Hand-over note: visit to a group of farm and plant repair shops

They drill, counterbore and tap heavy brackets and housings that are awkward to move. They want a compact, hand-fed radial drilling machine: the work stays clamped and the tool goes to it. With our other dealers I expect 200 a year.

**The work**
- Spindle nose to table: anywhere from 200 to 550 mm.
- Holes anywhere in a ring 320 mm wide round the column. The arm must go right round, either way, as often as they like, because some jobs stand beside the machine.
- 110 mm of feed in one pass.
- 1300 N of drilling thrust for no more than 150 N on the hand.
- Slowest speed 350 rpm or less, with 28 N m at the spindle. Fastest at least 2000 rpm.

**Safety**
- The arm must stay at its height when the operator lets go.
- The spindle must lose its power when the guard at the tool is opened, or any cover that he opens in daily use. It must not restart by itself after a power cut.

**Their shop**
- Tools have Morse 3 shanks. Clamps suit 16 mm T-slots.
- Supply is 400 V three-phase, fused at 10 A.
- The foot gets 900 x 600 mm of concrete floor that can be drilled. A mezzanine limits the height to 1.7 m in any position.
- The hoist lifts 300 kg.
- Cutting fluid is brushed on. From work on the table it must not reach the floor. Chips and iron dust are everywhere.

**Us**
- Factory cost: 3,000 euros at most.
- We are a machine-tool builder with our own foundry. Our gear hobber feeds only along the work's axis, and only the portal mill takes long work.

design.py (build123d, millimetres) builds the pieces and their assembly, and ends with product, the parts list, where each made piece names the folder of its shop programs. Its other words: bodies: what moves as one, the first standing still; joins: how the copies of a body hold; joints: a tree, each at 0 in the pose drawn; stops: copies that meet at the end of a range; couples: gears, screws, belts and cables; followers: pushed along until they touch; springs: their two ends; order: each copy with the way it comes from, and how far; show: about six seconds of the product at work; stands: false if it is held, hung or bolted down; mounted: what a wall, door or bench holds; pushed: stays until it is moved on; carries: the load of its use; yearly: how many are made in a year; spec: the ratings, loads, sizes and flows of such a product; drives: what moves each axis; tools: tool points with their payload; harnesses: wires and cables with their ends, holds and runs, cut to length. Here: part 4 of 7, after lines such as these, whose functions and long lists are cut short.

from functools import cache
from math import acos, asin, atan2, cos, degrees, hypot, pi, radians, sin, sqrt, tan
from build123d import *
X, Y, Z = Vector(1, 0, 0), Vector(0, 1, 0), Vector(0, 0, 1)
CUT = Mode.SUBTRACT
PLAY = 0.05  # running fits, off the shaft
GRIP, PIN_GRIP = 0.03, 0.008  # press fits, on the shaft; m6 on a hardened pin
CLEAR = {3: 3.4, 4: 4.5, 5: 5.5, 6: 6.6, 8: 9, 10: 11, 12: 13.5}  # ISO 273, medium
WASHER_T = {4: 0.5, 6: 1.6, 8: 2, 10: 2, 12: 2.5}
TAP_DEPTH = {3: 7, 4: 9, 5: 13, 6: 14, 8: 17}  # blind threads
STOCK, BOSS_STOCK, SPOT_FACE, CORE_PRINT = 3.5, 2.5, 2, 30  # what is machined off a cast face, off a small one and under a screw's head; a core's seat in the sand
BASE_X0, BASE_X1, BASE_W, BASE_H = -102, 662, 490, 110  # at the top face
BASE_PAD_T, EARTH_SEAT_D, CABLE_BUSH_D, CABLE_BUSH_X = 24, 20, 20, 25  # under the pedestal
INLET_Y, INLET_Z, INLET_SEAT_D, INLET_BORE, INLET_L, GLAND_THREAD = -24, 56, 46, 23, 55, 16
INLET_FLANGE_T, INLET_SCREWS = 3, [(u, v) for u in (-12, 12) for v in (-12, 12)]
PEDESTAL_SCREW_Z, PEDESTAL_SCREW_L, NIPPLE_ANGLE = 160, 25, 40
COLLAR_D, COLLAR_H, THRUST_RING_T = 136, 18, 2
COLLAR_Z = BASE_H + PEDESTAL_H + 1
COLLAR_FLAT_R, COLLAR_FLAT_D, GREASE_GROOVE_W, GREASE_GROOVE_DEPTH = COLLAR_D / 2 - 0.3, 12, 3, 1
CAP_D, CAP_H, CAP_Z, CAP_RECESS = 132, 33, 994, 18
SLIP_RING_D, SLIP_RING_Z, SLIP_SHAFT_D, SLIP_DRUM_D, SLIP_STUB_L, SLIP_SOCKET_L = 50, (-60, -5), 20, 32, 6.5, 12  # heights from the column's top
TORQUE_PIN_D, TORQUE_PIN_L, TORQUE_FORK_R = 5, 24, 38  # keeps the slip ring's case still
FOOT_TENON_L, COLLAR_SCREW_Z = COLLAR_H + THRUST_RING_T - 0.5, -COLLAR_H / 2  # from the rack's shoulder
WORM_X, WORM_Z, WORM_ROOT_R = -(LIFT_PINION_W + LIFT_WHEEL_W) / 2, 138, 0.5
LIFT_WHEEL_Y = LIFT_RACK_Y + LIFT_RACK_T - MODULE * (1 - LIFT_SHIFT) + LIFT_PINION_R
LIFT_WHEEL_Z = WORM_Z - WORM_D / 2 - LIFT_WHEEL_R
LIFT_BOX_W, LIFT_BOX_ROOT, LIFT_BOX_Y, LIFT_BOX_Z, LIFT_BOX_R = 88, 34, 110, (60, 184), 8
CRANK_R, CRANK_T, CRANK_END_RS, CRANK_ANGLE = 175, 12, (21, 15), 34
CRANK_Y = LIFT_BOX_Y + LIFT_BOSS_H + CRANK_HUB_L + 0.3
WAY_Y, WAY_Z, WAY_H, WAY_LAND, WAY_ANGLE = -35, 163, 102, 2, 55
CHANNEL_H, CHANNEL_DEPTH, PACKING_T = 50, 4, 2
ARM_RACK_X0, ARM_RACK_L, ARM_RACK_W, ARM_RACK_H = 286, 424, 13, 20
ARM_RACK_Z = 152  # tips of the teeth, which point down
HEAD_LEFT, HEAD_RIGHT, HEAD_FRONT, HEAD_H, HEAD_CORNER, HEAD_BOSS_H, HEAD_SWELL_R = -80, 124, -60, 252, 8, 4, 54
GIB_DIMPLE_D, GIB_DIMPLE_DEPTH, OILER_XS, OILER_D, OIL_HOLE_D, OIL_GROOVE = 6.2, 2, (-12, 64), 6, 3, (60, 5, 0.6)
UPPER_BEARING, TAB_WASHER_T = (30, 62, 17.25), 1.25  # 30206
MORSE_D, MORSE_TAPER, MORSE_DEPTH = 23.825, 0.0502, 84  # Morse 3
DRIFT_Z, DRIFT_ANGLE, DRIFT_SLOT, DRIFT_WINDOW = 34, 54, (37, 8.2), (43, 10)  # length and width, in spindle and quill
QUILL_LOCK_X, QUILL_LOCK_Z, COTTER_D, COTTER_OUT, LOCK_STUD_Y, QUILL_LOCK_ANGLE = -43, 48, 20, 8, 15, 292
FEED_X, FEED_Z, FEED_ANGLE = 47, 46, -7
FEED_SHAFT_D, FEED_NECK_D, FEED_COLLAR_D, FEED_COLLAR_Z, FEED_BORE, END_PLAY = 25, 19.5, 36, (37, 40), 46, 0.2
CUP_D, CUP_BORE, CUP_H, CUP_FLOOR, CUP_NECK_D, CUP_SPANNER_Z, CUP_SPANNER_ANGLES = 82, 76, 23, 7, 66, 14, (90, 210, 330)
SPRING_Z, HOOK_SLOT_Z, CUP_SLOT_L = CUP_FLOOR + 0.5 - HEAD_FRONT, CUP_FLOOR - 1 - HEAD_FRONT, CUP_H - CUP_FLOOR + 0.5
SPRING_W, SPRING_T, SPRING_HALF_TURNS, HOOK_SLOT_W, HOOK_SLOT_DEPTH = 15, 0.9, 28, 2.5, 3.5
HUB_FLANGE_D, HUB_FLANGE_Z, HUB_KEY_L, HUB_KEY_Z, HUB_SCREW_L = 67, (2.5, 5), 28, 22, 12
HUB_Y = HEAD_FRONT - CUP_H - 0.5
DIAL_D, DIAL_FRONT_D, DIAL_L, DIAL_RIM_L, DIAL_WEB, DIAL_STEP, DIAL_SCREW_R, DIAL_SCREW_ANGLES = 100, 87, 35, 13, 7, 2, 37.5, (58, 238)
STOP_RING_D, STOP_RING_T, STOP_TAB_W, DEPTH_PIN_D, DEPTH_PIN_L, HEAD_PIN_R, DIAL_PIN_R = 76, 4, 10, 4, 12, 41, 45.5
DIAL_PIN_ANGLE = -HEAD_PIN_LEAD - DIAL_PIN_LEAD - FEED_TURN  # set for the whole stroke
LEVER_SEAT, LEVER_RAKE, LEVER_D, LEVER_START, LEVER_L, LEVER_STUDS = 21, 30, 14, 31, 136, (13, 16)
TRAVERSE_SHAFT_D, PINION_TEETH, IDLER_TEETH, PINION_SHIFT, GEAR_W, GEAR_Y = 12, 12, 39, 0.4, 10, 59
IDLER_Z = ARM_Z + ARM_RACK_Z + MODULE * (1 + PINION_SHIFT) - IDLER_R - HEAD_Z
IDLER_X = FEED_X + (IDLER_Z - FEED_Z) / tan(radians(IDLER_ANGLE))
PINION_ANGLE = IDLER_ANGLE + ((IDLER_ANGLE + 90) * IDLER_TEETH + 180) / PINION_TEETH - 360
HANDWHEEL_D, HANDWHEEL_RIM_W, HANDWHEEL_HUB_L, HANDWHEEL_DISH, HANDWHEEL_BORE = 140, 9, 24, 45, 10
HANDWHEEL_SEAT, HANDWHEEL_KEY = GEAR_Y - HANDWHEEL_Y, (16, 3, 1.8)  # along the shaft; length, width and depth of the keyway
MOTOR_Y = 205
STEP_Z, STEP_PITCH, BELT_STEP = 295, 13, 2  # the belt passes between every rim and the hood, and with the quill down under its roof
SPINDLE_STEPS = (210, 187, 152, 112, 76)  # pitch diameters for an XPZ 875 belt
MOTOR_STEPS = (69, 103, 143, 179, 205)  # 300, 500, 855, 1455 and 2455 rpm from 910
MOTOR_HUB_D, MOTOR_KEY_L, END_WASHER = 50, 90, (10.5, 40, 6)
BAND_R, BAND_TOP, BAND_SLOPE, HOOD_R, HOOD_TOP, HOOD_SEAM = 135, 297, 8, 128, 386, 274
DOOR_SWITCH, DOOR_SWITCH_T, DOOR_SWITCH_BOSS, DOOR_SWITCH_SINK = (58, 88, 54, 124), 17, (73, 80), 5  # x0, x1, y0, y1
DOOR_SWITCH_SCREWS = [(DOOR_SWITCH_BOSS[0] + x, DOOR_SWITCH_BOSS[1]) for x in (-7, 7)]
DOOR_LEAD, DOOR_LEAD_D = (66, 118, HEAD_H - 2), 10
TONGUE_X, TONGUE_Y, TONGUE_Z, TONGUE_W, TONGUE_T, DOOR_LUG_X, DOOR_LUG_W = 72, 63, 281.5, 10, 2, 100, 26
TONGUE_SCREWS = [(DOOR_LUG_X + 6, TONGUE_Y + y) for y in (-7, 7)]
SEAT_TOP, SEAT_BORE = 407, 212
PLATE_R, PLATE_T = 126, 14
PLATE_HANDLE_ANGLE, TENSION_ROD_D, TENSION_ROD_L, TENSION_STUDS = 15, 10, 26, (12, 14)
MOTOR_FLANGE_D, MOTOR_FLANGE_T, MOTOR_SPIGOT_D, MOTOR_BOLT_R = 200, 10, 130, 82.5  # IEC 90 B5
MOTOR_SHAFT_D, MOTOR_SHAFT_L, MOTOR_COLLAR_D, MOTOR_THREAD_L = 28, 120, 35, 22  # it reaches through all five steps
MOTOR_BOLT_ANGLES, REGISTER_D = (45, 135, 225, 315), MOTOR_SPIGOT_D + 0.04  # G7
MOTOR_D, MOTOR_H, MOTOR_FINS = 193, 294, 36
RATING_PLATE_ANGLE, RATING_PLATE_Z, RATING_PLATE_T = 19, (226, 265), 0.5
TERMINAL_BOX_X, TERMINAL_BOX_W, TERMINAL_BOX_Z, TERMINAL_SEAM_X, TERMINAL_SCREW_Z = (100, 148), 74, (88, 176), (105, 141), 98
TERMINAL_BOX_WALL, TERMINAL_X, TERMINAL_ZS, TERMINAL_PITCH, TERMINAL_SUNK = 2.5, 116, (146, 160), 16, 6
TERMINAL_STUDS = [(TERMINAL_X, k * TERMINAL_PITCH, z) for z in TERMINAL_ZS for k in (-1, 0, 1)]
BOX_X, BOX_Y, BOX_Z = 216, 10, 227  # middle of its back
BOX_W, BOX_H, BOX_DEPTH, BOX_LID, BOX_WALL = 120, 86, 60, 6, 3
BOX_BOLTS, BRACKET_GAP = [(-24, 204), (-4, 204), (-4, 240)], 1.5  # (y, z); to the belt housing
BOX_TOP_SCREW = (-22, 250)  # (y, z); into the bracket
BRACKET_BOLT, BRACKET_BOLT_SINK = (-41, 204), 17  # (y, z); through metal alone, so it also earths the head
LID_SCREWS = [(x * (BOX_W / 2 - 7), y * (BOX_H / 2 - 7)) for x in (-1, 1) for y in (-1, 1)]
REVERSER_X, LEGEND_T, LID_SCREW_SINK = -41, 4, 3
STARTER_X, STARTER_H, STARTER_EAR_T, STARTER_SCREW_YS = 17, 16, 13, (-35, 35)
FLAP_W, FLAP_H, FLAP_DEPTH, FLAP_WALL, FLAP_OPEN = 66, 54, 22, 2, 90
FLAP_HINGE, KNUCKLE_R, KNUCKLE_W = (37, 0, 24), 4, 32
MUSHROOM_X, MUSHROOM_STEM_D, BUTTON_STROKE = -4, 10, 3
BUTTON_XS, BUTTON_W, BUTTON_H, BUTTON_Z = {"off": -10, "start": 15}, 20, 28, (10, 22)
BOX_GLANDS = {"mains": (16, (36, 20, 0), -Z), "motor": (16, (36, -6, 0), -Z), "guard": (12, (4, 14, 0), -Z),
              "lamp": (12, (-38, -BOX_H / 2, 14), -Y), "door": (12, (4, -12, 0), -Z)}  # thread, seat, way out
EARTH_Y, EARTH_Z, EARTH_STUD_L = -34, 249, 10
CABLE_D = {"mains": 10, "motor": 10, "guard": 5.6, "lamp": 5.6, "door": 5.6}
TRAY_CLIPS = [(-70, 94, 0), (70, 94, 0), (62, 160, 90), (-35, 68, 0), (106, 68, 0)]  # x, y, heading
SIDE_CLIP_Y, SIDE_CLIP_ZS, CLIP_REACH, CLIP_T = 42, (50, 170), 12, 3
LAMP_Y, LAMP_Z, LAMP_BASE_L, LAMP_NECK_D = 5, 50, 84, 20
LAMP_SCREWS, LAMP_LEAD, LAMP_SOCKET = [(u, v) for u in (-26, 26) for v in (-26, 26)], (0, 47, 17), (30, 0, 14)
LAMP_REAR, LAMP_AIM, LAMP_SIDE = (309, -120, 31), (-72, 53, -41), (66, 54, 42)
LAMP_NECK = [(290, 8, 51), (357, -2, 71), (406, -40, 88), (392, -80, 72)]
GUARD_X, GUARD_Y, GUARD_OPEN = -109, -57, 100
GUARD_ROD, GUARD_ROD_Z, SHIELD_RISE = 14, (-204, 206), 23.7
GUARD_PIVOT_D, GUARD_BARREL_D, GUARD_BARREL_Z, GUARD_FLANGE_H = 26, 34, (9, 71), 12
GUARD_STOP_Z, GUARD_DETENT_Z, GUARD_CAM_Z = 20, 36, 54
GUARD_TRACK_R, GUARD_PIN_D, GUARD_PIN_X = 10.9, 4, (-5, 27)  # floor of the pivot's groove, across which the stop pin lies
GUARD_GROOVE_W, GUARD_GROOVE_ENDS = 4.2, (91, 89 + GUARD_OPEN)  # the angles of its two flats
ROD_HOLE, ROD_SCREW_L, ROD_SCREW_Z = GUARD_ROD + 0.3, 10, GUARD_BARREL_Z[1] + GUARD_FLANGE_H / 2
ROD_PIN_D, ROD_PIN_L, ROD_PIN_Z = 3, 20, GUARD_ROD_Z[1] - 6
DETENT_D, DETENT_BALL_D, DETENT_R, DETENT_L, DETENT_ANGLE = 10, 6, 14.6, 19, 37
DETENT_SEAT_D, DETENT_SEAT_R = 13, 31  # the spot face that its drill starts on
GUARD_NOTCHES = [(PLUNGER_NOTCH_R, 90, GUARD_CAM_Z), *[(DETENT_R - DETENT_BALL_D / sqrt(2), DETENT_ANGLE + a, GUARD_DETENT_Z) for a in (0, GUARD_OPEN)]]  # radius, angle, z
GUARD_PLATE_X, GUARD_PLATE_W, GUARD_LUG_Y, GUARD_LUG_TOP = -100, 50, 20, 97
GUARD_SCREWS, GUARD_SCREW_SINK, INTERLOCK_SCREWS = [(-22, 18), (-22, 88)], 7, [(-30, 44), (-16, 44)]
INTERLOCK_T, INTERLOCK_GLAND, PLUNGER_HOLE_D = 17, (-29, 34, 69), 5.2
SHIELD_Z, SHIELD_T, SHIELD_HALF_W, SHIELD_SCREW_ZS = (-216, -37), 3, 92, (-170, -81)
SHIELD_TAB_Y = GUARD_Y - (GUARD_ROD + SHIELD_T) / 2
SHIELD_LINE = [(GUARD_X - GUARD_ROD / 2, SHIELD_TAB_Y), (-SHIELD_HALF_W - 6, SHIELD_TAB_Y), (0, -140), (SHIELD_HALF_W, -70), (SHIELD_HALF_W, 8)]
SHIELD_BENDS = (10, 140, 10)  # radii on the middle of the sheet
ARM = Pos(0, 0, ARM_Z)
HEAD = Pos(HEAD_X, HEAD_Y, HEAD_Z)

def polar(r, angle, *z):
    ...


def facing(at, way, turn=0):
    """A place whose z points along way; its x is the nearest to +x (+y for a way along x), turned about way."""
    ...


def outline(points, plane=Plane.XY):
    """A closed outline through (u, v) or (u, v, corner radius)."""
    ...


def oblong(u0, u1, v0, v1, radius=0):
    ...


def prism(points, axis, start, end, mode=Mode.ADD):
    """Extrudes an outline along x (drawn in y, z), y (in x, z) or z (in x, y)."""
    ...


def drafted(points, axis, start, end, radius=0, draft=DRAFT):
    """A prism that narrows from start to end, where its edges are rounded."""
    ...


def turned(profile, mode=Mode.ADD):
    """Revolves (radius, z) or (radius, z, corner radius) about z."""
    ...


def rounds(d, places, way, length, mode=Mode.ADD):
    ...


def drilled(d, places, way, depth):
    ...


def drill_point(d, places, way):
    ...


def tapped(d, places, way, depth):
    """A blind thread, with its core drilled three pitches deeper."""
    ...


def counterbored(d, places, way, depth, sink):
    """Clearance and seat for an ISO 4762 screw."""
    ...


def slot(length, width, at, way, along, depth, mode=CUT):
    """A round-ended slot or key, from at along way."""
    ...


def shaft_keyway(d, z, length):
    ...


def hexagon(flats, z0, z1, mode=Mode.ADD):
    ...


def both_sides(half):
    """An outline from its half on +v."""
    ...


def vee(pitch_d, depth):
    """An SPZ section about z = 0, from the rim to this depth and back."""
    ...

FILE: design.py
# ---------------------------------------------------------------- guard and switch bracket

def guard_bracket_plan():
    r, face, wall = GUARD_BARREL_D / 2, GUARD_PLATE_X - GUARD_X, HEAD_LEFT - GUARD_X
    with BuildSketch() as plan:
        Circle(r)
        add(outline([(0, 0), (wall, 0), (wall, GUARD_PLATE_W), (face, GUARD_PLATE_W), (face, r), (0, r)]))
        fillet(plan.vertices().sort_by_distance((r, 0, 0))[0], 11)
    return plan.sketch


def make_guard_bracket():
    """Origin on the guard's axis, level with the head's underside."""
    low, high = GUARD_BARREL_Z
    face, wall = GUARD_PLATE_X - GUARD_X, HEAD_LEFT - GUARD_X
    with BuildPart() as bracket:
        extrude(Pos(0, 0, low) * guard_bracket_plan(), high - low, dir=Z)
        prism([(GUARD_LUG_Y, high), (GUARD_PLATE_W, high), (GUARD_PLATE_W, GUARD_LUG_TOP), (GUARD_LUG_Y, GUARD_LUG_TOP)], "x", face, wall)
        drilled(GUARD_PIVOT_D, [(0, 0, low)], Z, high - low)
        counterbored(6, [(face, y - GUARD_Y, z) for y, z in GUARD_SCREWS], X, wall - face, GUARD_SCREW_SINK)
        tapped(4, [(face, y - GUARD_Y, z) for y, z in INTERLOCK_SCREWS], X, TAP_DEPTH[4])
        drilled(PLUNGER_HOLE_D, [(0, 0, GUARD_CAM_Z)], Y, GUARD_BARREL_D / 2)
        drilled(DETENT_D, [(0, 0, GUARD_DETENT_Z)], DETENT_WAY, GUARD_PLATE_W)
        drilled(DETENT_SEAT_D, [polar(DETENT_SEAT_R, DETENT_ANGLE, GUARD_DETENT_Z)], DETENT_WAY, GUARD_PLATE_W)
        drilled(GUARD_PIN_D, [(wall, GUARD_PIVOT_D / 2, GUARD_STOP_Z)], -X, wall - GUARD_PIN_X[0])
        drill_point(GUARD_PIN_D, [(GUARD_PIN_X[0], GUARD_PIVOT_D / 2, GUARD_STOP_Z)], -X)
    return bracket.part


def groove_floor(start, end):
    """What a groove leaves of the guard's pivot: an arc between two flats."""
    a, b = Vector(polar(GUARD_TRACK_R, start)), Vector(polar(GUARD_TRACK_R, end))
    with BuildSketch() as floor:
        with BuildLine():
            ThreePointArc(a, polar(GUARD_TRACK_R, (start + end) / 2), b)
            Polyline(b, b + Vector(polar(60, end + 90)), a + Vector(polar(60, start - 90)), a)
        make_face()
    return floor.sketch


def make_guard_pivot():
    """Turns in the bracket and carries the square rod. It has a stop groove, two detents, and a notch whose flank forces the interlock open as the guard leaves its place."""
    (low, high), r = GUARD_BARREL_Z, (GUARD_PIVOT_D - PLAY) / 2
    with BuildPart() as pivot:
        turned([(0, low), (r - 1, low), (r, low + 1), (r, high), (GUARD_BARREL_D / 2, high), (GUARD_BARREL_D / 2, high + GUARD_FLANGE_H - 1),
                (GUARD_BARREL_D / 2 - 1, high + GUARD_FLANGE_H), (0, high + GUARD_FLANGE_H)])
        prism(oblong(-ROD_HOLE / 2, ROD_HOLE / 2, -ROD_HOLE / 2, ROD_HOLE / 2, 1), "z", low, high + GUARD_FLANGE_H, CUT)
        with BuildSketch(Plane.XY.offset(GUARD_STOP_Z)):
            Circle(r + 1)
            add(groove_floor(*GUARD_GROOVE_ENDS), mode=CUT)
        extrude(amount=GUARD_GROOVE_W / 2, both=True, mode=CUT)
        with Locations(*[facing(polar(tip_r, a, z), polar(1, a, 0)) for tip_r, a, z in GUARD_NOTCHES]):
            Cone(0, 4, 4, align=(Align.CENTER, Align.CENTER, Align.MIN), mode=CUT)
        drilled(6, [(0, 0, ROD_SCREW_Z)], -X, GUARD_BARREL_D / 2)
    return pivot.part


def make_guard_rod():
    half = GUARD_ROD / 2
    with BuildPart() as rod:
        prism(oblong(-half, half, -half, half, 1), "z", *GUARD_ROD_Z)
        drilled(5, [(0, -half, z) for z in SHIELD_SCREW_ZS], Y, GUARD_ROD)
        drilled(ROD_PIN_D, [(0, -half, ROD_PIN_Z)], Y, GUARD_ROD)  # its pin keeps the slackened rod from dropping out
    return rod.part


def make_shield():
    """Origin on the spindle's axis."""
    with BuildPart() as shield:
        with BuildSketch(Plane.XY.offset(SHIELD_Z[0])):
            with BuildLine():
                FilletPolyline(*SHIELD_LINE, radius=SHIELD_BENDS)
            trace(line_width=SHIELD_T)
        extrude(amount=SHIELD_Z[1] - SHIELD_Z[0], dir=Z)
        drilled(CLEAR[5], [(GUARD_X, SHIELD_TAB_Y - SHIELD_T, z) for z in SHIELD_SCREW_ZS], Y, 2 * SHIELD_T)
    return shield.part


def make_switch_bracket():
    """Stands the switch box off the head, clear of the belt housing."""
    right = BOX_X - BOX_W / 2
    with BuildPart() as bracket:
        prism(oblong(BOX_Y - BOX_DEPTH, BOX_Y, BOX_Z - BOX_H / 2, BOX_Z + BOX_H / 2, 3), "x", HEAD_RIGHT, right)
        drilled(2 * (BAND_R + BRACKET_GAP), [(0, 0, HEAD_H - BRACKET_GAP)], Z, BOX_H)
        drilled(CLEAR[6], [(HEAD_RIGHT, y, z) for y, z in BOX_BOLTS], X, right - HEAD_RIGHT)
        counterbored(6, [(right, *BRACKET_BOLT)], -X, right - HEAD_RIGHT, BRACKET_BOLT_SINK)
        tapped(5, [(right, *BOX_TOP_SCREW)], -X, TAP_DEPTH[5])
        tapped(4, [(right, EARTH_Y, EARTH_Z)], -X, TAP_DEPTH[4])
    return bracket.part


# ---------------------------------------------------------------- bought parts

def shank(d, length):
    return [(0, -length), (d / 2 - 0.5, -length), (d / 2, 0.5 - length)]


@cache
def make_cap_screw(d, length):  # ISO 4762
    head, key = {4: (7, 3), 5: (8.5, 4), 6: (10, 5), 8: (13, 6), 10: (16, 8), 12: (18, 10)}[d]
    with BuildPart() as screw:
        turned([*shank(d, length), (d / 2, 0), (head / 2, 0), (head / 2, 0.9 * d), (head / 2 - 0.09 * d, d), (0, d)])
        hexagon(key, 0.45 * d, d, CUT)
    return screw.part


@cache
def make_countersunk_screw(d, length):  # ISO 10642
    with BuildPart() as screw:
        turned([*shank(d, length), (d / 2, -0.62 * d), (1.12 * d, 0), (0, 0)])
        hexagon(0.6 * d, -0.44 * d, 0, CUT)
    return screw.part


@cache
def make_pan_screw(d, length):  # ISO 7045
    head, high = {3: (5.6, 2.4), 4: (8, 3.1), 5: (9.5, 3.7)}[d]
    with BuildPart() as screw:
        turned([*shank(d, length), (d / 2, 0), (head / 2, 0), (head / 2, high, 0.55 * high), (0, high)])
        for u, v in ((0.5 * d, 0.1 * d), (0.1 * d, 0.5 * d)):
            prism(oblong(-u, u, -v, v), "z", 0.45 * high, high, CUT)
    return screw.part


@cache
def make_set_screw(d, length, dog_d=0, dog_l=0):  # ISO 4026; with a dog point, ISO 4028
    tip = [(0, -length), (dog_d / 2, -length), (dog_d / 2, dog_l - length), (d / 2, dog_l - length)] if dog_d else shank(d, length)
    with BuildPart() as screw:
        turned([*tip, (d / 2, 0), (0, 0)])
        hexagon(d / 2, -0.6 * d, 0, CUT)
    return screw.part


def make_stud(d, length):
    with BuildPart() as stud:
        turned([*shank(d, length), (d / 2, 0), (0, 0)])
    return stud.part


@cache
def make_hex_bolt(length):  # ISO 4017 M10
    with BuildPart() as bolt:
        turned([*shank(10, length), (5, 0), (0, 0)])
        hexagon(16, 0, 6.4)
    return bolt.part


@cache
def make_nut(d, insert=0):  # ISO 4032; with a nylon insert so high, ISO 7040 or ISO 10511
    flats, high = {4: (7, 3.2), 6: (10, 5.2), 8: (13, 6.8)}[d]
    with BuildPart() as nut:
        hexagon(flats, 0, high)
        if insert:
            turned([(0, high), (0.47 * flats, high), (0.4 * flats, high + insert), (0, high + insert)])
        Hole(d / 2)
    return nut.part


@cache
def make_dowel(d, length):  # ISO 2338; hardened, ISO 8734
    with BuildPart() as dowel:
        turned([(0, 0), (0.4 * d, 0), (d / 2, 0.1 * d), (d / 2, length - 0.1 * d), (0.4 * d, length), (0, length)])
    return dowel.part


def make_key(width, high, length):  # DIN 6885 A, lying along z, its height along x
    with BuildPart() as key:
        slot(length, width, (0, 0, 0), X, Z, high, Mode.ADD)
    return key.part


def make_slotted_nut(d, outside, width):  # KM series
    with BuildPart() as nut:
        turned([(d / 2, 0), (outside / 2 - 3, 0), (outside / 2, 2), (outside / 2, width), (d / 2, width)])
        with PolarLocations(outside / 2, 4):
            Box(4, 5, 2 * width, mode=CUT)
    return nut.part


@cache
def make_spring_washer():  # DIN 127 B, M12, pressed flat
    with BuildPart() as washer:
        turned(oblong(6.1, 10.55, 0, WASHER_T[12]))
        prism([(-1.2, 0), (0, 0), (1.2, WASHER_T[12]), (0, WASHER_T[12])], "x", 0, 12, CUT)
    return washer.part


def make_tab_washer():  # MB 6
    with BuildPart() as washer:
        turned(oblong(15.05, 21, 0, TAB_WASHER_T))
        prism(oblong(13, 16, -2.4, 2.4), "z", 0, TAB_WASHER_T)
    return washer.part


def make_taper_bearing(size, cone):
    """The cone with its rollers, or the cup; the cone's back face lies on z = 0."""
    bore_r, r, width = size[0] / 2, size[1] / 2, size[2]
    race = [(r - 2.5, 3.25), (r - 6, width - 1.25)]
    with BuildPart() as ring:
        if cone:
            turned([(bore_r, 0, 1.5), (bore_r + 7, 0), *[(u - PLAY, z) for u, z in race], (bore_r, width - 1.25)])
        else:
            turned([*race, (r - 6, width), (r, width), (r, 3.25)])
    return ring.part


def make_needle_bearing(size, cup):
    """The drawn cup, or the needles in their cage."""
    bore_r, r, width = size[0] / 2, (size[1] + GRIP) / 2, size[2]
    with BuildPart() as ring:
        if cup:
            turned([(bore_r + 0.5, 0), (r, 0, 0.8), (r, width, 0.8), (bore_r + 0.5, width)])
            turned(oblong(bore_r, r - 1, 1, width - 1), CUT)
        else:
            turned(oblong(bore_r, r - 1 - PLAY, 1 + PLAY, width - 1 - PLAY))
    return ring.part


def make_arbor():
    """Morse 3 with tang to B16; origin on the gauge line."""
    radius = lambda z: (MORSE_D - MORSE_TAPER * z) / 2
    with BuildPart() as arbor:
        turned([(0, -38), (14.533 / 2, -38), (15.733 / 2, -14), (15.933 / 2, -10), (radius(-7) - 2, -9), (radius(-7), -7), (radius(81), 81), (9.3, 81), (9.3, 94), (0, 94)])
        for side in (-1, 1):
            prism(oblong(-12, 12, side * 3.95, side * 12), "z", 80, 94, CUT)
    return arbor.part

@cache
def make_clamp_lever(thread, stud, hub_d, hub_h, reach):
    """An adjustable clamp lever: a stud toward -z, or a tapped hub if the stud is negative; its handle points to +x."""
    way = Vector(cos(radians(18)), 0, sin(radians(18)))
    root = Vector(0, 0, hub_h - 0.36 * hub_d)
    section = lambda at, w, t: outline(oblong(-w / 2, w / 2, -t / 2, t / 2, 0.35 * t), Plane(root + way * at, Y, way))
    with BuildPart() as lever:
        turned([(0, 0), (0.4 * hub_d, 0), (0.4 * hub_d, 0.2 * hub_h), (hub_d / 2, 0.2 * hub_h), (0.46 * hub_d, hub_h, 2.5), (0, hub_h)])
        loft([section(0, 0.88 * hub_d, 0.62 * hub_d), section(reach - 3, 0.62 * hub_d, 0.44 * hub_d), section(reach, 0.46 * hub_d, 0.3 * hub_d)], ruled=True)
        drilled(0.4 * hub_d, [(0, 0, hub_h + 1)], -Z, 2.5)
        if stud > 0:
            turned([*shank(thread, stud), (thread / 2, 0), (0, 0)])
        else:
            drilled(thread, [(0, 0, 0)], Z, -stud)
    return lever.part


def make_crank_grip():
    with BuildPart() as grip:
        turned([*shank(10, 11), (5, 0), (13, 0), (13, 11, 1.5), (10, 11), (13, 86, 3), (0, 86)])
        hexagon(5, 82, 86, CUT)
    return grip.part


def make_feed_knob():
    bore_r = LEVER_D / 2 + 0.1
    with BuildPart() as knob:
        turned([(6, 0), (bore_r, 0), (bore_r, -2), (9.5, -2), (10.5, 2), (19, 20, 34), (12, 38, 3), (0, 38), (0, 19), (6, 19)])
    return knob.part


def make_tension_grip():
    with BuildPart() as grip:
        turned([(4, 0), (6.5, 0), (9.5, 52, 4), (0, 52), (0, 16), (4, 16)])
    return grip.part


def make_handwheel():
    """A dished ripple wheel with one spoke, toward +x."""
    rim_r = HANDWHEEL_D / 2 - HANDWHEEL_RIM_W
    with BuildPart() as wheel:
        with BuildSketch(Plane.XY.offset(HANDWHEEL_DISH - 9)):
            Circle(rim_r)
            Circle(rim_r - 9, mode=CUT)
            with PolarLocations(rim_r - 13, 12, 15):
                Circle(10.5, mode=CUT)
        extrude(amount=11)
        turned([(0, 0), (24, 0), (25, HANDWHEEL_HUB_L, 4), (0, HANDWHEEL_HUB_L)])
        with BuildPart():
            turned([(15, 6), (28, 8), (rim_r - 1, HANDWHEEL_DISH - 10), (rim_r - 1, HANDWHEEL_DISH), (rim_r - 8, HANDWHEEL_DISH), (23, 20), (15, 20)])
            prism([(0, -24), (40, -14, 30), (rim_r, -19), (rim_r, 19), (40, 14, 30), (0, 24)], "z", 0, HANDWHEEL_DISH, Mode.INTERSECT)
        drilled(HANDWHEEL_BORE, [(0, 0, 0)], Z, HANDWHEEL_HUB_L)
        prism(oblong(0, HANDWHEEL_BORE / 2 + 1.4, -1.5, 1.5), "z", 0, HANDWHEEL_HUB_L, CUT)
    return wheel.part


def make_handwheel_rim():
    r = HANDWHEEL_D / 2
    with BuildPart() as rim:
        turned([(r - HANDWHEEL_RIM_W, HANDWHEEL_DISH - 9), (r, HANDWHEEL_DISH - 9, 6), (r, HANDWHEEL_DISH + 6, 5), (r - HANDWHEEL_RIM_W, HANDWHEEL_DISH + 6, 3.5)])
    return rim.part


def make_return_spring():
    """A spiral of half circles, as it is wound with the quill home; both ends are bent to round hooks on -x, one into the shaft and one into the cup."""
    inner, outer = FEED_SHAFT_D / 2 + 1, CUP_BORE / 2 - 1.5
    grow = (outer - inner) / SPRING_HALF_TURNS
    with BuildPart() as spring:
        with BuildSketch() as strip:
            with BuildLine():
                for edge in (-SPRING_T / 2, SPRING_T / 2):
                    for k in range(SPRING_HALF_TURNS):
                        side, r = (-1) ** (k + 1), inner + k * grow + edge
                        ThreePointArc((side * r, 0), (-side * grow / 2, -side * (r + grow / 2)), (-side * (r + grow), 0))
                for r in (inner, outer):
                    Line((-r - SPRING_T / 2, 0), (-r + SPRING_T / 2, 0))
            make_face()
            for r, tip, side in ((inner, inner - 4, 1), (outer, CUP_D / 2, -1)):
                add(outline(oblong(-r, -tip, 0, side * SPRING_T)))
                fillet(strip.vertices().sort_by_distance((-r + side * SPRING_T / 2, side * SPRING_T, 0))[0], SPRING_T)
                fillet(strip.vertices().sort_by_distance((-r - side * SPRING_T / 2, 0, 0))[0], 2 * SPRING_T)
        extrude(amount=SPRING_W, dir=Z)
    return spring.part


def make_belt():
    """Origin on the spindle's axis, in the middle of its step."""
    big, small = SPINDLE_STEPS[BELT_STEP], MOTOR_STEPS[BELT_STEP]
    lean = degrees(asin((big - small) / 2 / MOTOR_Y))
    section = lambda d, angle, y=0: Pos(0, y) * Rot(0, 0, angle) * outline(vee(d, 8), Plane.XZ)
    with BuildPart() as belt:
        revolve(section(big, 180 - lean), Axis.Z, 180 + 2 * lean)
        for angle, way in ((lean, 90 + lean), (180 - lean, 90 - lean)):
            extrude(section(big, angle), MOTOR_Y * cos(radians(lean)), dir=polar(1, way, 0))
        revolve(section(small, lean, MOTOR_Y), Axis((0, MOTOR_Y, 0), Z), 180 - 2 * lean)
    return belt.part


def terminal_box(lid):
    """The motor's terminal box is split on a slant: the half on the motor, or the lid with its lip."""
    (x0, x1), half, (z0, z1), wall = TERMINAL_BOX_X, TERMINAL_BOX_W / 2, TERMINAL_BOX_Z, TERMINAL_BOX_WALL
    seam = Plane((TERMINAL_SEAM_X[0], 0, z1), z_dir=(z1 - z0, 0, TERMINAL_SEAM_X[1] - TERMINAL_SEAM_X[0]))
    with BuildPart() as box:
        if lid:
            prism(oblong(-half - 2, half + 2, z0 - 2, z1 + 2, 8), "x", x0, x1)
            split(bisect_by=seam.offset(4), keep=Keep.BOTTOM)
        add(drafted(oblong(-half, half, z0, z1, 6), "x", x0, x1, 2, 0))
        prism(oblong(wall - half, half - wall, z0 + wall, z1 - wall, 4), "x", x0 + wall, x1 - wall, CUT)
        split(bisect_by=seam, keep=Keep.TOP if lid else Keep.BOTTOM)
    return box.part


def make_terminal_lid():
    with BuildPart() as lid:
        add(terminal_box(lid=True))
        drilled(CLEAR[4], [TERMINAL_SCREW.position], -X, TERMINAL_BOX_WALL)
    return lid.part


def make_terminal_board():
    """The insulating board that the motor's six studs are moulded into."""
    with BuildPart() as board:
        prism(oblong(-1.5 * TERMINAL_PITCH, 1.5 * TERMINAL_PITCH, TERMINAL_ZS[0] - 7, TERMINAL_ZS[1] + 7, 3), "x", TERMINAL_BOX_X[0] + TERMINAL_BOX_WALL, TERMINAL_X)
        drilled(4, TERMINAL_STUDS, -X, TERMINAL_SUNK)
    return board.part


@cache
def make_terminal_stud():
    with BuildPart() as stud:
        rounds(4, [(0, 0, -TERMINAL_SUNK)], Z, TERMINAL_SUNK + 8)
        hexagon(7, 1, 4.2)
    return stud.part


def make_star_link():
    """It joins the upper three studs: the windings in star, for 400 V."""
    with BuildPart() as link:
        slot(2 * TERMINAL_PITCH + 9, 9, (TERMINAL_X, 0, TERMINAL_ZS[1]), X, Y, 1, Mode.ADD)
        drilled(4, TERMINAL_STUDS[3:], X, 1)
    return link.part


def make_motor_case():
    """Origin on the flange's seat; the terminal box faces +x."""
    r, cowl_z = MOTOR_D / 2, 215
    with BuildPart() as case:
        with BuildSketch(Plane.XY.offset(70)):
            Circle(81)
            with PolarLocations(r - 9, MOTOR_FINS):
                Rectangle(20, 4.5)
        extrude(amount=cowl_z - 70)
        turned([(0, 70), (85, 70), (r - 1, 84, 10), (r - 1, cowl_z - 8), (r - 4, cowl_z), (0, cowl_z)], Mode.INTERSECT)
        turned([(MOTOR_COLLAR_D / 2 + PLAY, 0), (30, 0), (30, -3.5), (MOTOR_SPIGOT_D / 2, -3.5), (MOTOR_SPIGOT_D / 2, 0),
                (MOTOR_FLANGE_D / 2, 0), (MOTOR_FLANGE_D / 2, MOTOR_FLANGE_T, 2), (69, MOTOR_FLANGE_T, 2),
                (71, 52, 4), (86, 56, 3), (86, 70), (0, 70), (0, 40), (MOTOR_COLLAR_D / 2 + PLAY, 40)])
        turned([(0, cowl_z), (r, cowl_z), (r, MOTOR_H, 14), (0, MOTOR_H)])
        gusset = outline([(66, MOTOR_FLANGE_T), (96, MOTOR_FLANGE_T), (80, 58), (66, 58)], Plane.XZ)
        extrude([(Rot(0, 0, 15 + 90 * k) * gusset).face() for k in range(4)], 3, both=True)
        ties = range(30, 360, 90)
        extrude([(Rot(0, 0, a) * outline(oblong(78, r - 0.5, -8, 8, 3), Plane.XY.offset(60))).face() for a in ties], cowl_z - 60, dir=Z)
        rounds(9, [polar(88, a, 53) for a in ties], Z, 7)
        add([facing(polar(r - 0.2, a, cowl_z + 12), polar(1, a, 0)) * make_pan_screw(5, 8) for a in range(67, 360, 120)])
        with BuildSketch(Plane.XY.offset(MOTOR_H)):  # air inlet
            with Locations(*[(x, y) for x in range(-60, 61, 15) for y in range(-60, 61, 15) if 10 < hypot(x, y) < 68]):
                Rectangle(11, 11)
        extrude(amount=-3, mode=CUT)
        drilled(12, [polar(MOTOR_BOLT_R, a, 0) for a in MOTOR_BOLT_ANGLES], Z, MOTOR_FLANGE_T)
        # terminal box, with a lug for the lid's screw and a boss for the earth screw
        prism(oblong(-30, 30, 98, 166, 5), "x", 75, TERMINAL_BOX_X[0])
        add(terminal_box(lid=False))
        prism(oblong(-5, 5, TERMINAL_BOX_Z[0] + TERMINAL_BOX_WALL, TERMINAL_SCREW_Z + 5), "x", TERMINAL_BOX_X[1] - 13, TERMINAL_BOX_X[1] - TERMINAL_BOX_WALL)
        drilled(4, [TERMINAL_SCREW.position], -X, 13)
        rounds(10, [MOTOR_EARTH.position], -X, 11)
        drilled(4, [MOTOR_EARTH.position], -X, 9)
        drilled(20, [MOTOR_GLAND.position], Z, TERMINAL_BOX_WALL)
    return case.part


def make_rating_plate():
    with BuildPart() as plate:
        revolve(Rot(0, 0, -RATING_PLATE_ANGLE) * outline(oblong(MOTOR_D / 2, MOTOR_D / 2 + RATING_PLATE_T, *RATING_PLATE_Z), Plane.XZ), Axis.Z, 2 * RATING_PLATE_ANGLE)
    return plate.part


def make_motor_shaft():
    r, collar_r = MOTOR_SHAFT_D / 2, MOTOR_COLLAR_D / 2
    with BuildPart() as shaft:
        turned([(0, -MOTOR_SHAFT_L), (r - 1, -MOTOR_SHAFT_L), (r, 1 - MOTOR_SHAFT_L), (r, 0), (collar_r, 0), (collar_r, 39.9), (0, 39.9)])
        shaft_keyway(MOTOR_SHAFT_D, -MOTOR_SHAFT_L / 2, MOTOR_KEY_L)
        drilled(10, [(0, 0, -MOTOR_SHAFT_L)], Z, MOTOR_THREAD_L)
    return shaft.part


def make_eye_bolt():  # DIN 580 M12
    with BuildPart() as eye:
        turned([*shank(12, 20.5), (6, 0), (15, 0), (15, 4), (9, 10), (0, 10)])
        with Locations((0, 0, 26.5)):
            Torus(21, 5.4, rotation=(90, 0, 0))
    return eye.part


def make_grease_nipple():  # DIN 71412 A, M6
    with BuildPart() as nipple:
        turned([*shank(6, 5), (3, 0), (2.2, 3), (2.2, 5.5), (3.25, 7), (2, 9.5), (0, 9.5)])
        hexagon(7, 0, 3)
    return nipple.part


@cache
def make_oiler():
    """A press-in ball oiler; origin under its rim."""
    r = (OILER_D + 0.02) / 2
    with BuildPart() as oiler:
        turned([(1.5, -6), (r - 0.3, -6), (r, -5), (r, 0), (r + 0.5, 0), (r + 0.5, 0.8), (1.5, 0.8), (1, 0.3), (0, 0.6), (0, -2), (1.5, -2)])
    return oiler.part


def make_flush_nipple():  # DIN 3405, drive-in
    r = (OILER_D + GRIP) / 2
    with BuildPart() as nipple:
        turned([(1.5, -5), (r - 0.3, -5), (r, -4), (r, 0), (r + 1, 0), (r + 1, 1.5), (r, 1.5), (1, 0), (0, 0.3), (0, -2), (1.5, -2)])
    return nipple.part


@cache
def make_gland(d, cable):
    flats, high = {12: (15, 22), 16: (19, 27), 20: (24, 19)}[d]
    with BuildPart() as gland:
        turned([(0, -8), (d / 2, -8), (d / 2, 5.5), (0.56 * flats, 5.5), (0.56 * flats, high - 6), (d / 2 - 0.4, high), (0, high)])
        hexagon(flats, 0, 3.5)
        Hole(cable / 2)
    return gland.part


def make_slip_ring_case():
    """Origin on the column's top. It holds the brushes, has a socket below, and a fork that straddles the torque pin."""
    r, (low, high), half = SLIP_RING_D / 2, SLIP_RING_Z, TORQUE_PIN_D / 2 + 0.1
    bore_r, room_r = SLIP_SHAFT_D / 2 + PLAY, SLIP_DRUM_D / 2 + PLAY
    with BuildPart() as case:
        turned([(0, low - SLIP_SOCKET_L), (8, low - SLIP_SOCKET_L), (8, low), (r, low, 2), (r, high), (bore_r, high),
                (bore_r, high - 4), (room_r, high - 4), (room_r, low + 6), (0, low + 6)])
        prism(both_sides([(r - 2, half + 5), (TORQUE_FORK_R, half + 5, 2), (TORQUE_FORK_R, half), (r + 1, half)]), "z", high - 8, high)
    return case.part


def make_slip_ring_rotor():
    """Carries the four rings; its hollow stub screws into the cap from below."""
    shaft_r, drum_r, stub_r, (low, high) = SLIP_SHAFT_D / 2, SLIP_DRUM_D / 2, GLAND_THREAD / 2, SLIP_RING_Z
    with BuildPart() as rotor:
        turned([(0, low + 6 + PLAY), (drum_r, low + 6 + PLAY), (drum_r, high - 4), (shaft_r, high - 4), (shaft_r, 0), (stub_r, 0), (stub_r, SLIP_STUB_L), (0, SLIP_STUB_L)])
        hexagon(24, high + 1, 0)
    return rotor.part


@cache
def make_gland_nut(d):
    with BuildPart() as nut:
        hexagon({12: 17, 16: 22}[d], -5, 0)
        Hole(d / 2)
    return nut.part


@cache
def make_cable_clip(cable):
    """Origin over the cable's axis, on the face that it hangs from; the cable runs along x."""
    start = [(-5, 0, -(cable + CLIP_T) / 2)]
    with BuildPart() as clip:
        rounds(cable + CLIP_T, start, X, 10)
        prism(oblong(0, CLIP_REACH + 5, -CLIP_T, 0), "x", -5, 5)
        drilled(cable, start, X, 10)
        drilled(CLEAR[4], [(0, CLIP_REACH, 0)], -Z, CLIP_T)
    return clip.part


def make_mains_inlet():
    """Origin on its seat, z outward: four pins in a threaded shroud, a square flange, and a back shell that is potted onto its cable."""
    r = INLET_BORE / 2 - 0.5
    with BuildPart() as inlet:
        turned([(0, -INLET_L), (r - 2, -INLET_L), (r, 15 - INLET_L), (r, 0), (11.5, 0), (11.5, 20), (10, 20), (10, 6), (0, 6)])
        prism(oblong(-16, 16, -16, 16, 4), "z", 0, INLET_FLANGE_T)
        drilled(CLEAR[3], [(u, v, 0) for u, v in INLET_SCREWS], Z, INLET_FLANGE_T)
        rounds(2, [polar(5, a, 6) for a in range(0, 360, 90)], Z, 10)
    return inlet.part


def make_cable_bush():
    """Its neck grips the cable, and keeps the slack in the column."""
    r, neck_r = (CABLE_BUSH_D + GRIP) / 2, CABLE_D["mains"] / 2
    with BuildPart() as bush:
        turned([(r - 2, -BASE_PAD_T - 1, 1), (r - 0.5, -BASE_PAD_T - 1), (r, -BASE_PAD_T), (r, 0), (r + 2, 0), (r + 2, 2), (neck_r, 2, 1), (neck_r, -8)])
    return bush.part


@cache
def make_earth_stud():
    """Origin on the face that takes the ring terminals."""
    with BuildPart() as stud:
        hexagon(7, -EARTH_STUD_L, 0)
        rounds(4, [(0, 0, -EARTH_STUD_L)], -Z, 8)
        drilled(4, [(0, 0, 0)], -Z, 8.5)
    return stud.part


def make_switch_box():
    """Origin in the middle of its back, z toward the operator."""
    w, h, depth = BOX_W / 2, BOX_H / 2, BOX_DEPTH - BOX_LID
    with BuildPart() as box:
        prism(oblong(-w, w, -h, h, 5), "z", 0, depth)
        fillet(box.edges().group_by(Axis.Z)[0], 2.5)
        prism(oblong(BOX_WALL - w, w - BOX_WALL, BOX_WALL - h, h - BOX_WALL, 2), "z", BOX_WALL, depth, CUT)
        rounds(10, [(x, y, BOX_WALL) for x, y in LID_SCREWS], Z, depth - BOX_WALL)
        drilled(4, [(x, y, depth) for x, y in LID_SCREWS], -Z, 12)
        drilled(CLEAR[6], [(-w, z - BOX_Z, BOX_Y - y) for y, z in BOX_BOLTS], X, BOX_WALL)
        drilled(CLEAR[5], [(-w, BOX_TOP_SCREW[1] - BOX_Z, BOX_Y - BOX_TOP_SCREW[0])], X, BOX_WALL)
        drilled(8.5, [(-w, EARTH_Z - BOX_Z, BOX_Y - EARTH_Y)], X, BOX_WALL)
        for d, at, way in BOX_GLANDS.values():
            drilled(d, [at], -way, BOX_WALL)
    return box.part


def make_switch_lid():
    w, h = BOX_W / 2, BOX_H / 2
    with BuildPart() as lid:
        prism(oblong(-w, w, -h, h, 5), "z", -BOX_LID, 0)
        fillet(lid.edges().group_by(Axis.Z)[-1], 2)
        prism(oblong(BOX_WALL - w, w - BOX_WALL, 13 - h, h - 13, 2), "z", -BOX_LID, -BOX_WALL, CUT)
        drilled(CLEAR[4], [(x, y, 0) for x, y in LID_SCREWS], -Z, BOX_LID)
        drilled(8.5, [(x, y, 0) for x, y in LID_SCREWS], -Z, LID_SCREW_SINK)
        drilled(16.2, [(REVERSER_X, 0, 0)], -Z, BOX_WALL)
        prism(oblong(STARTER_X - 28, STARTER_X + 28, -20, 20), "z", -BOX_WALL, 0, CUT)
        drilled(CLEAR[4], [(0, y, 0) for y in STARTER_SCREW_YS], -Z, BOX_LID)
    return lid.part


def make_reversing_switch():
    with BuildPart() as switch:
        rounds(16, [(0, 0, LEGEND_T)], -Z, BOX_WALL + LEGEND_T)
        prism(oblong(-13, 13, -13, 13, 3), "z", -BOX_WALL - 34, -BOX_WALL)
    return switch.part


def make_legend_plate():
    with BuildPart() as plate:
        prism(oblong(-15, 15, -15, 15, 2), "z", 0, LEGEND_T)
        Hole(8)
    return plate.part


def make_reversing_knob():
    with BuildPart() as knob:
        turned([(0, 0), (9, 0), (8, 7), (0, 7)])
        prism([(-3.5, -15, 2), (3.5, -15, 2), (2.5, 10, 2), (-2.5, 10, 2)], "z", 1, 18)
    return knob.part


def make_starter():
    """No-volt release switch: two pockets for its buttons, two lugs for the stop flap."""
    (x, _, z), r, half = FLAP_HINGE, KNUCKLE_R - 0.3, KNUCKLE_W / 2 + 0.1
    with BuildPart() as starter:
        prism(oblong(-x, x + r, -28, 28, 3), "z", 0, STARTER_H)
        prism(oblong(-STARTER_X - 6, 6 - STARTER_X, STARTER_SCREW_YS[0] - 5, STARTER_SCREW_YS[1] + 5, 5), "z", 0, STARTER_EAR_T)
        prism(oblong(-27.8, 27.8, -19.8, 19.8), "z", -20, 0)
        prism([(x - r, STARTER_H), (x + r, STARTER_H), (x + r, z + r, r - 0.1), (x - r, z + r, r - 0.1)], "y", -half - 6, half + 6)
        prism(oblong(x - r, x + r, -half, half), "z", z - KNUCKLE_R - PLAY, z + r, CUT)
        drilled(KNUCKLE_R, [(x, -half - 4, z)], Y, 2 * half + 8)
        for u in BUTTON_XS.values():
            prism(oblong(u - BUTTON_W / 2, u + BUTTON_W / 2, -BUTTON_H / 2, BUTTON_H / 2, 3), "z", BUTTON_Z[0] - BUTTON_STROKE, STARTER_H, CUT)
        drilled(CLEAR[4], [(-STARTER_X, y, 0) for y in STARTER_SCREW_YS], Z, STARTER_EAR_T)
    return starter.part


def make_push_button():
    w, h = BUTTON_W / 2 - PLAY, BUTTON_H / 2 - PLAY
    with BuildPart() as button:
        prism(oblong(-w, w, -h, h, 3), "z", *BUTTON_Z)
        fillet(button.edges().group_by(Axis.Z)[-1], 1.5)
    return button.part


def make_stop_flap():
    """Covers both buttons and carries the mushroom. In the starter's frame."""
    (x, _, z), r, w, h, half, top = FLAP_HINGE, KNUCKLE_R, FLAP_W / 2, FLAP_H / 2, KNUCKLE_W / 2, STARTER_H + FLAP_DEPTH
    with BuildPart() as flap:
        prism(oblong(-w, w, -h, h, 4), "z", STARTER_H, top)
        fillet(flap.edges().group_by(Axis.Z)[-1], 3)
        offset(amount=-FLAP_WALL, openings=flap.faces().sort_by(Axis.Z)[0])
        prism([(w, z - r), (x + r, z - r, r), (x + r, z + 2 * r, 2), (w, z + 2 * r)], "y", -half, half)
        rounds(r - PLAY, [(x, -half - 3.5, z)], Y, KNUCKLE_W + 7)
        prism([(-w, STARTER_H), (-w - 7, STARTER_H), (-w - 7, z + 2 * r, 2), (-w, z + 2 * r)], "y", -half, half)
        rounds(MUSHROOM_STEM_D + 2 * FLAP_WALL, [(MUSHROOM_X, 0, top)], -Z, top - BUTTON_Z[1] - FLAP_WALL)
        drilled(MUSHROOM_STEM_D, [(MUSHROOM_X, 0, top)], -Z, FLAP_DEPTH)
    return flap.part


def make_stop_button():
    """The mushroom: its foot stands on the off button."""
    r, foot, neck = MUSHROOM_STEM_D / 2 - PLAY, BUTTON_Z[1], STARTER_H + FLAP_DEPTH + BUTTON_STROKE
    with BuildPart() as button:
        turned([(0, foot), (r + 1, foot), (r + 1, foot + FLAP_WALL), (r, foot + FLAP_WALL), (r, neck),
                (11, neck), (11, neck + 3), (19, neck + 3), (19, neck + 11, 4), (0, neck + 13)])
        prism(oblong(-7, 7, 0, FLAP_H / 2, 2), "z", neck, neck + 6)
    return button.part


def make_interlock():
    """Sealed switch whose contact the plunger forces open, in the guard bracket's frame."""
    face = GUARD_PLATE_X - GUARD_X
    with BuildPart() as switch:
        prism(oblong(19, 48, 38, 80, 3), "x", face - INTERLOCK_T, face)
        rounds(15, [(face - INTERLOCK_T, INTERLOCK_GLAND[1], INTERLOCK_GLAND[2])], -X, 14)
        rounds(10, [INTERLOCK_GLAND], X, 8)
        drilled(CLEAR[4], [(face, y - GUARD_Y, z) for y, z in INTERLOCK_SCREWS], -X, INTERLOCK_T)
        drilled(5.1, [(0, 19, GUARD_CAM_Z)], Y, 10)
        drilled(7.1, [(0, 24, GUARD_CAM_Z)], Y, 7)
    return switch.part


def make_interlock_plunger():
    with BuildPart() as plunger:
        turned([(0, 0), (2.5, 0, 2.4), (2.5, 14), (3.5, 14), (3.5, 17), (0, 17)])
    return plunger.part


def make_door_switch():
    """Drawing the tongue out of its slot forces its contact open. In the head's frame."""
    top = HOOD_SEAM + DOOR_SWITCH_T
    with BuildPart() as switch:
        prism(oblong(*DOOR_SWITCH, 3), "z", HOOD_SEAM, top)
        prism(oblong(TONGUE_Y - TONGUE_W / 2 - 1, TONGUE_Y + TONGUE_W / 2 + 1, TONGUE_Z - 1, TONGUE_Z + TONGUE_T + 1), "x", TONGUE_X - 2, DOOR_SWITCH[1], CUT)
        rounds(DOOR_LEAD_D - 0.5, [DOOR_LEAD], Z, HOOD_SEAM - DOOR_LEAD[2])
        drilled(CLEAR[4], [(x, y, top) for x, y in DOOR_SWITCH_SCREWS], -Z, DOOR_SWITCH_T)
        drilled(8.5, [(x, y, top) for x, y in DOOR_SWITCH_SCREWS], -Z, DOOR_SWITCH_SINK)
    return switch.part


def make_door_tongue():
    blade, foot = TONGUE_W / 2, DOOR_LUG_W / 2 - 1
    with BuildPart() as tongue:
        half = [(TONGUE_X, blade, 2), (DOOR_LUG_X, blade), (DOOR_LUG_X, foot, 2), (DOOR_LUG_X + 12, foot, 2)]
        prism([(x, TONGUE_Y + y, *radius) for x, y, *radius in both_sides(half)], "z", TONGUE_Z, TONGUE_Z + TONGUE_T)
        prism(oblong(TONGUE_X + 3, TONGUE_X + 8, TONGUE_Y - blade / 2, TONGUE_Y + blade / 2), "z", TONGUE_Z, TONGUE_Z + TONGUE_T, CUT)
        drilled(CLEAR[4], [(x, y, TONGUE_Z) for x, y in TONGUE_SCREWS], Z, TONGUE_T)
    return tongue.part


def make_ball_plunger():
    with BuildPart() as plunger:
        rounds(DETENT_D, [(0, 0, 0)], -Z, DETENT_L)
        drilled(DETENT_BALL_D + PLAY, [(0, 0, -DETENT_L)], Z, 8)
        hexagon(DETENT_D / 2, -DETENT_D / 2, 0, CUT)
    return plunger.part


def make_detent_ball():
    with BuildPart() as ball:
        Sphere(DETENT_BALL_D / 2)
    return ball.part


def make_lamp_base():
    """Foot and ribbed transformer housing. Origin on the head's side, z outward."""
    with BuildPart() as base:
        turned([(0, 0), (43, 0), (42, 30, 4), (37, 30), (37, 35, 2), (33, 35), (33, LAMP_BASE_L - 6, 6), (12, LAMP_BASE_L - 6), (12, LAMP_BASE_L), (0, LAMP_BASE_L)])
        with BuildSketch(Plane.XY.offset(37)):
            with PolarLocations(33, 28):
                Rectangle(3, 2.5)
        extrude(amount=LAMP_BASE_L - 50, mode=CUT)
        drilled(CLEAR[5], [(u, v, 0) for u, v in LAMP_SCREWS], Z, 6)
        drilled(9.5, [(u, v, 6) for u, v in LAMP_SCREWS], Z, LAMP_BASE_L)
        rounds(10, [LAMP_LEAD], -Y, 8)
    return base.part


LAMP = Location(Plane(LAMP_REAR, Vector(LAMP_AIM).cross(Vector(LAMP_SIDE)).cross(Vector(LAMP_AIM)), LAMP_AIM))


def make_lamp_neck():
    """The gooseneck, in the head's frame."""
    start, socket = Vector(HEAD_RIGHT + LAMP_BASE_L, LAMP_Y, LAMP_Z), Plane(LAMP * Pos(LAMP_SOCKET))
    with BuildPart() as neck:
        with BuildLine():
            Spline(start, *LAMP_NECK, socket.origin, tangents=(X, -socket.x_dir))
        with BuildSketch(Plane(start, Y, X)):
            Circle(LAMP_NECK_D / 2)
        sweep()
    return neck.part


def make_lamp_cap():
    with BuildPart() as cap:
        turned([(0, 0), (19, 0, 6), (22, 26), (0, 26)])
        prism(oblong(-12, 12, 2, 25.5, 3), "x", 10, LAMP_SOCKET[0])
        prism(oblong(-7, 7, -10, 10, 1), "z", -2, 0)
        prism([(-8, -2), (8, -2), (8, -6), (0, -3.5), (-8, -3)], "x", -5, 5)
    return cap.part


def make_lamp_shade():
    with BuildPart() as shade:
        turned([(0, 26), (23, 26), (41, 80), (45, 80), (45, 99, 2), (36, 98), (36, 82), (18, 45), (0, 45)])
        rib = outline([(21, 27), (24.5, 27), (42.5, 80), (39, 80)], Plane.XZ)
        extrude([(Rot(0, 0, 30 * k) * rib).face() for k in range(12)], 1, both=True)
    return shade.part


def make_lamp_bulb():
    """Halogen reflector bulb MR16."""
    with BuildPart() as bulb:
        turned([(0, 45), (7, 45), (7, 58), (20, 68, 20), (24, 86), (25.4, 86), (25.4, 88), (0, 88)])
    return bulb.part


def make_lamp_glass():
    with BuildPart() as glass:
        rounds(72, [(0, 0, 92)], Z, 3)
    return glass.part


# ---------------------------------------------------------------- places

INLET, CAP_GLAND, SLIP_RING = facing((BASE_X0 - 1, INLET_Y, INLET_Z), -X), Pos(0, 0, CAP_Z + CAP_H), Pos(0, 0, CAP_Z + CAP_RECESS)
BASE_EARTH_SEAT = Vector(-40, -60, BASE_H - BASE_PAD_T + SPOT_FACE)
CABLE_BUSH = Pos(CABLE_BUSH_X, INLET_Y, BASE_H)
BASE_EARTH = facing(BASE_EARTH_SEAT - Z * EARTH_STUD_L, -Z)
COLLAR = Pos(0, 0, COLLAR_Z)
COLLAR_SCREW, COLLAR_NIPPLE = (0, COLLAR_D / 2, COLLAR_H + COLLAR_SCREW_Z), polar(COLLAR_FLAT_R, NIPPLE_ANGLE, COLLAR_H / 2)
NIPPLE_WAY = Vector(polar(1, NIPPLE_ANGLE, 0))
LIFT_PINION = ARM * facing((0, LIFT_WHEEL_Y, LIFT_WHEEL_Z), X)
LIFT_COVER = ARM * facing((WORM_X, LIFT_BOX_Y, WORM_Z), Y)
CRANK = ARM * facing((WORM_X, CRANK_Y, WORM_Z), Y, CRANK_ANGLE)
ARM_RACK = ARM * Pos(ARM_RACK_X0, WAY_Y + CHANNEL_DEPTH - PACKING_T, ARM_RACK_Z)
SPINDLE = HEAD * Rot(0, 0, DRIFT_ANGLE)
QUILL_LOCK = HEAD * facing((QUILL_LOCK_X, 0, QUILL_LOCK_Z), -Y)
FEED = HEAD * facing((FEED_X, 0, FEED_Z), -Y, FEED_ANGLE)
CUP = HEAD * facing((FEED_X, HEAD_FRONT, FEED_Z), -Y)
SPRING = FEED * Pos(0, 0, SPRING_Z)
HUB = FEED * Pos(0, 0, -HUB_Y)
DIAL = HUB * Pos(0, 0, HUB_FLANGE_Z[1])
DIAL_PIN = polar(DIAL_PIN_R, DIAL_PIN_ANGLE - FEED_ANGLE, DIAL_WEB - DIAL_L)
TRAVERSE = HEAD * facing((FEED_X, GEAR_Y, FEED_Z), -Y, PINION_ANGLE)
HANDWHEEL = TRAVERSE * Pos(0, 0, HANDWHEEL_SEAT)
IDLER = HEAD * facing((IDLER_X, GEAR_Y, IDLER_Z), -Y, 90)
PLATE = HEAD * Pos(0, MOTOR_Y, SEAT_TOP)
MOTOR = PLATE * Pos(0, 0, PLATE_T)
MOTOR_GLAND, MOTOR_EARTH, TERMINAL_SCREW = facing((120, 0, TERMINAL_BOX_Z[0]), -Z), facing((112, 26, 130), X), facing((TERMINAL_BOX_X[1], 0, TERMINAL_SCREW_Z), X)
TENSION_SEAT = facing(polar(PLATE_R - 0.5, PLATE_HANDLE_ANGLE, PLATE_T / 2), polar(1, PLATE_HANDLE_ANGLE, 0))
TENSION = PLATE * TENSION_SEAT
GUARD = HEAD * Pos(GUARD_X, GUARD_Y)
DETENT_WAY = Vector(polar(1, DETENT_ANGLE, 0))
DETENT = GUARD * facing((0, 0, GUARD_DETENT_Z), DETENT_WAY)
BOX = HEAD * facing((BOX_X, BOX_Y, BOX_Z), -Y)
BOX_SEATS = [HEAD * facing((BOX_X - BOX_W / 2 + BOX_WALL, y, z), X) for y, z in BOX_BOLTS]
LID = BOX * Pos(0, 0, BOX_DEPTH)
STARTER = LID * Pos(STARTER_X, 0)
EARTH = HEAD * facing((BOX_X - BOX_W / 2 + EARTH_STUD_L, EARTH_Y, EARTH_Z), X)
CLIPS = [*[HEAD * Pos(x, y, HEAD_H) * Rot(0, 0, a) for x, y, a in TRAY_CLIPS], *[HEAD * Location(Plane((HEAD_LEFT, SIDE_CLIP_Y, z), Z, X)) for z in SIDE_CLIP_ZS]]
LAMP_BASE = HEAD * facing((HEAD_RIGHT, LAMP_Y, LAMP_Z), X)
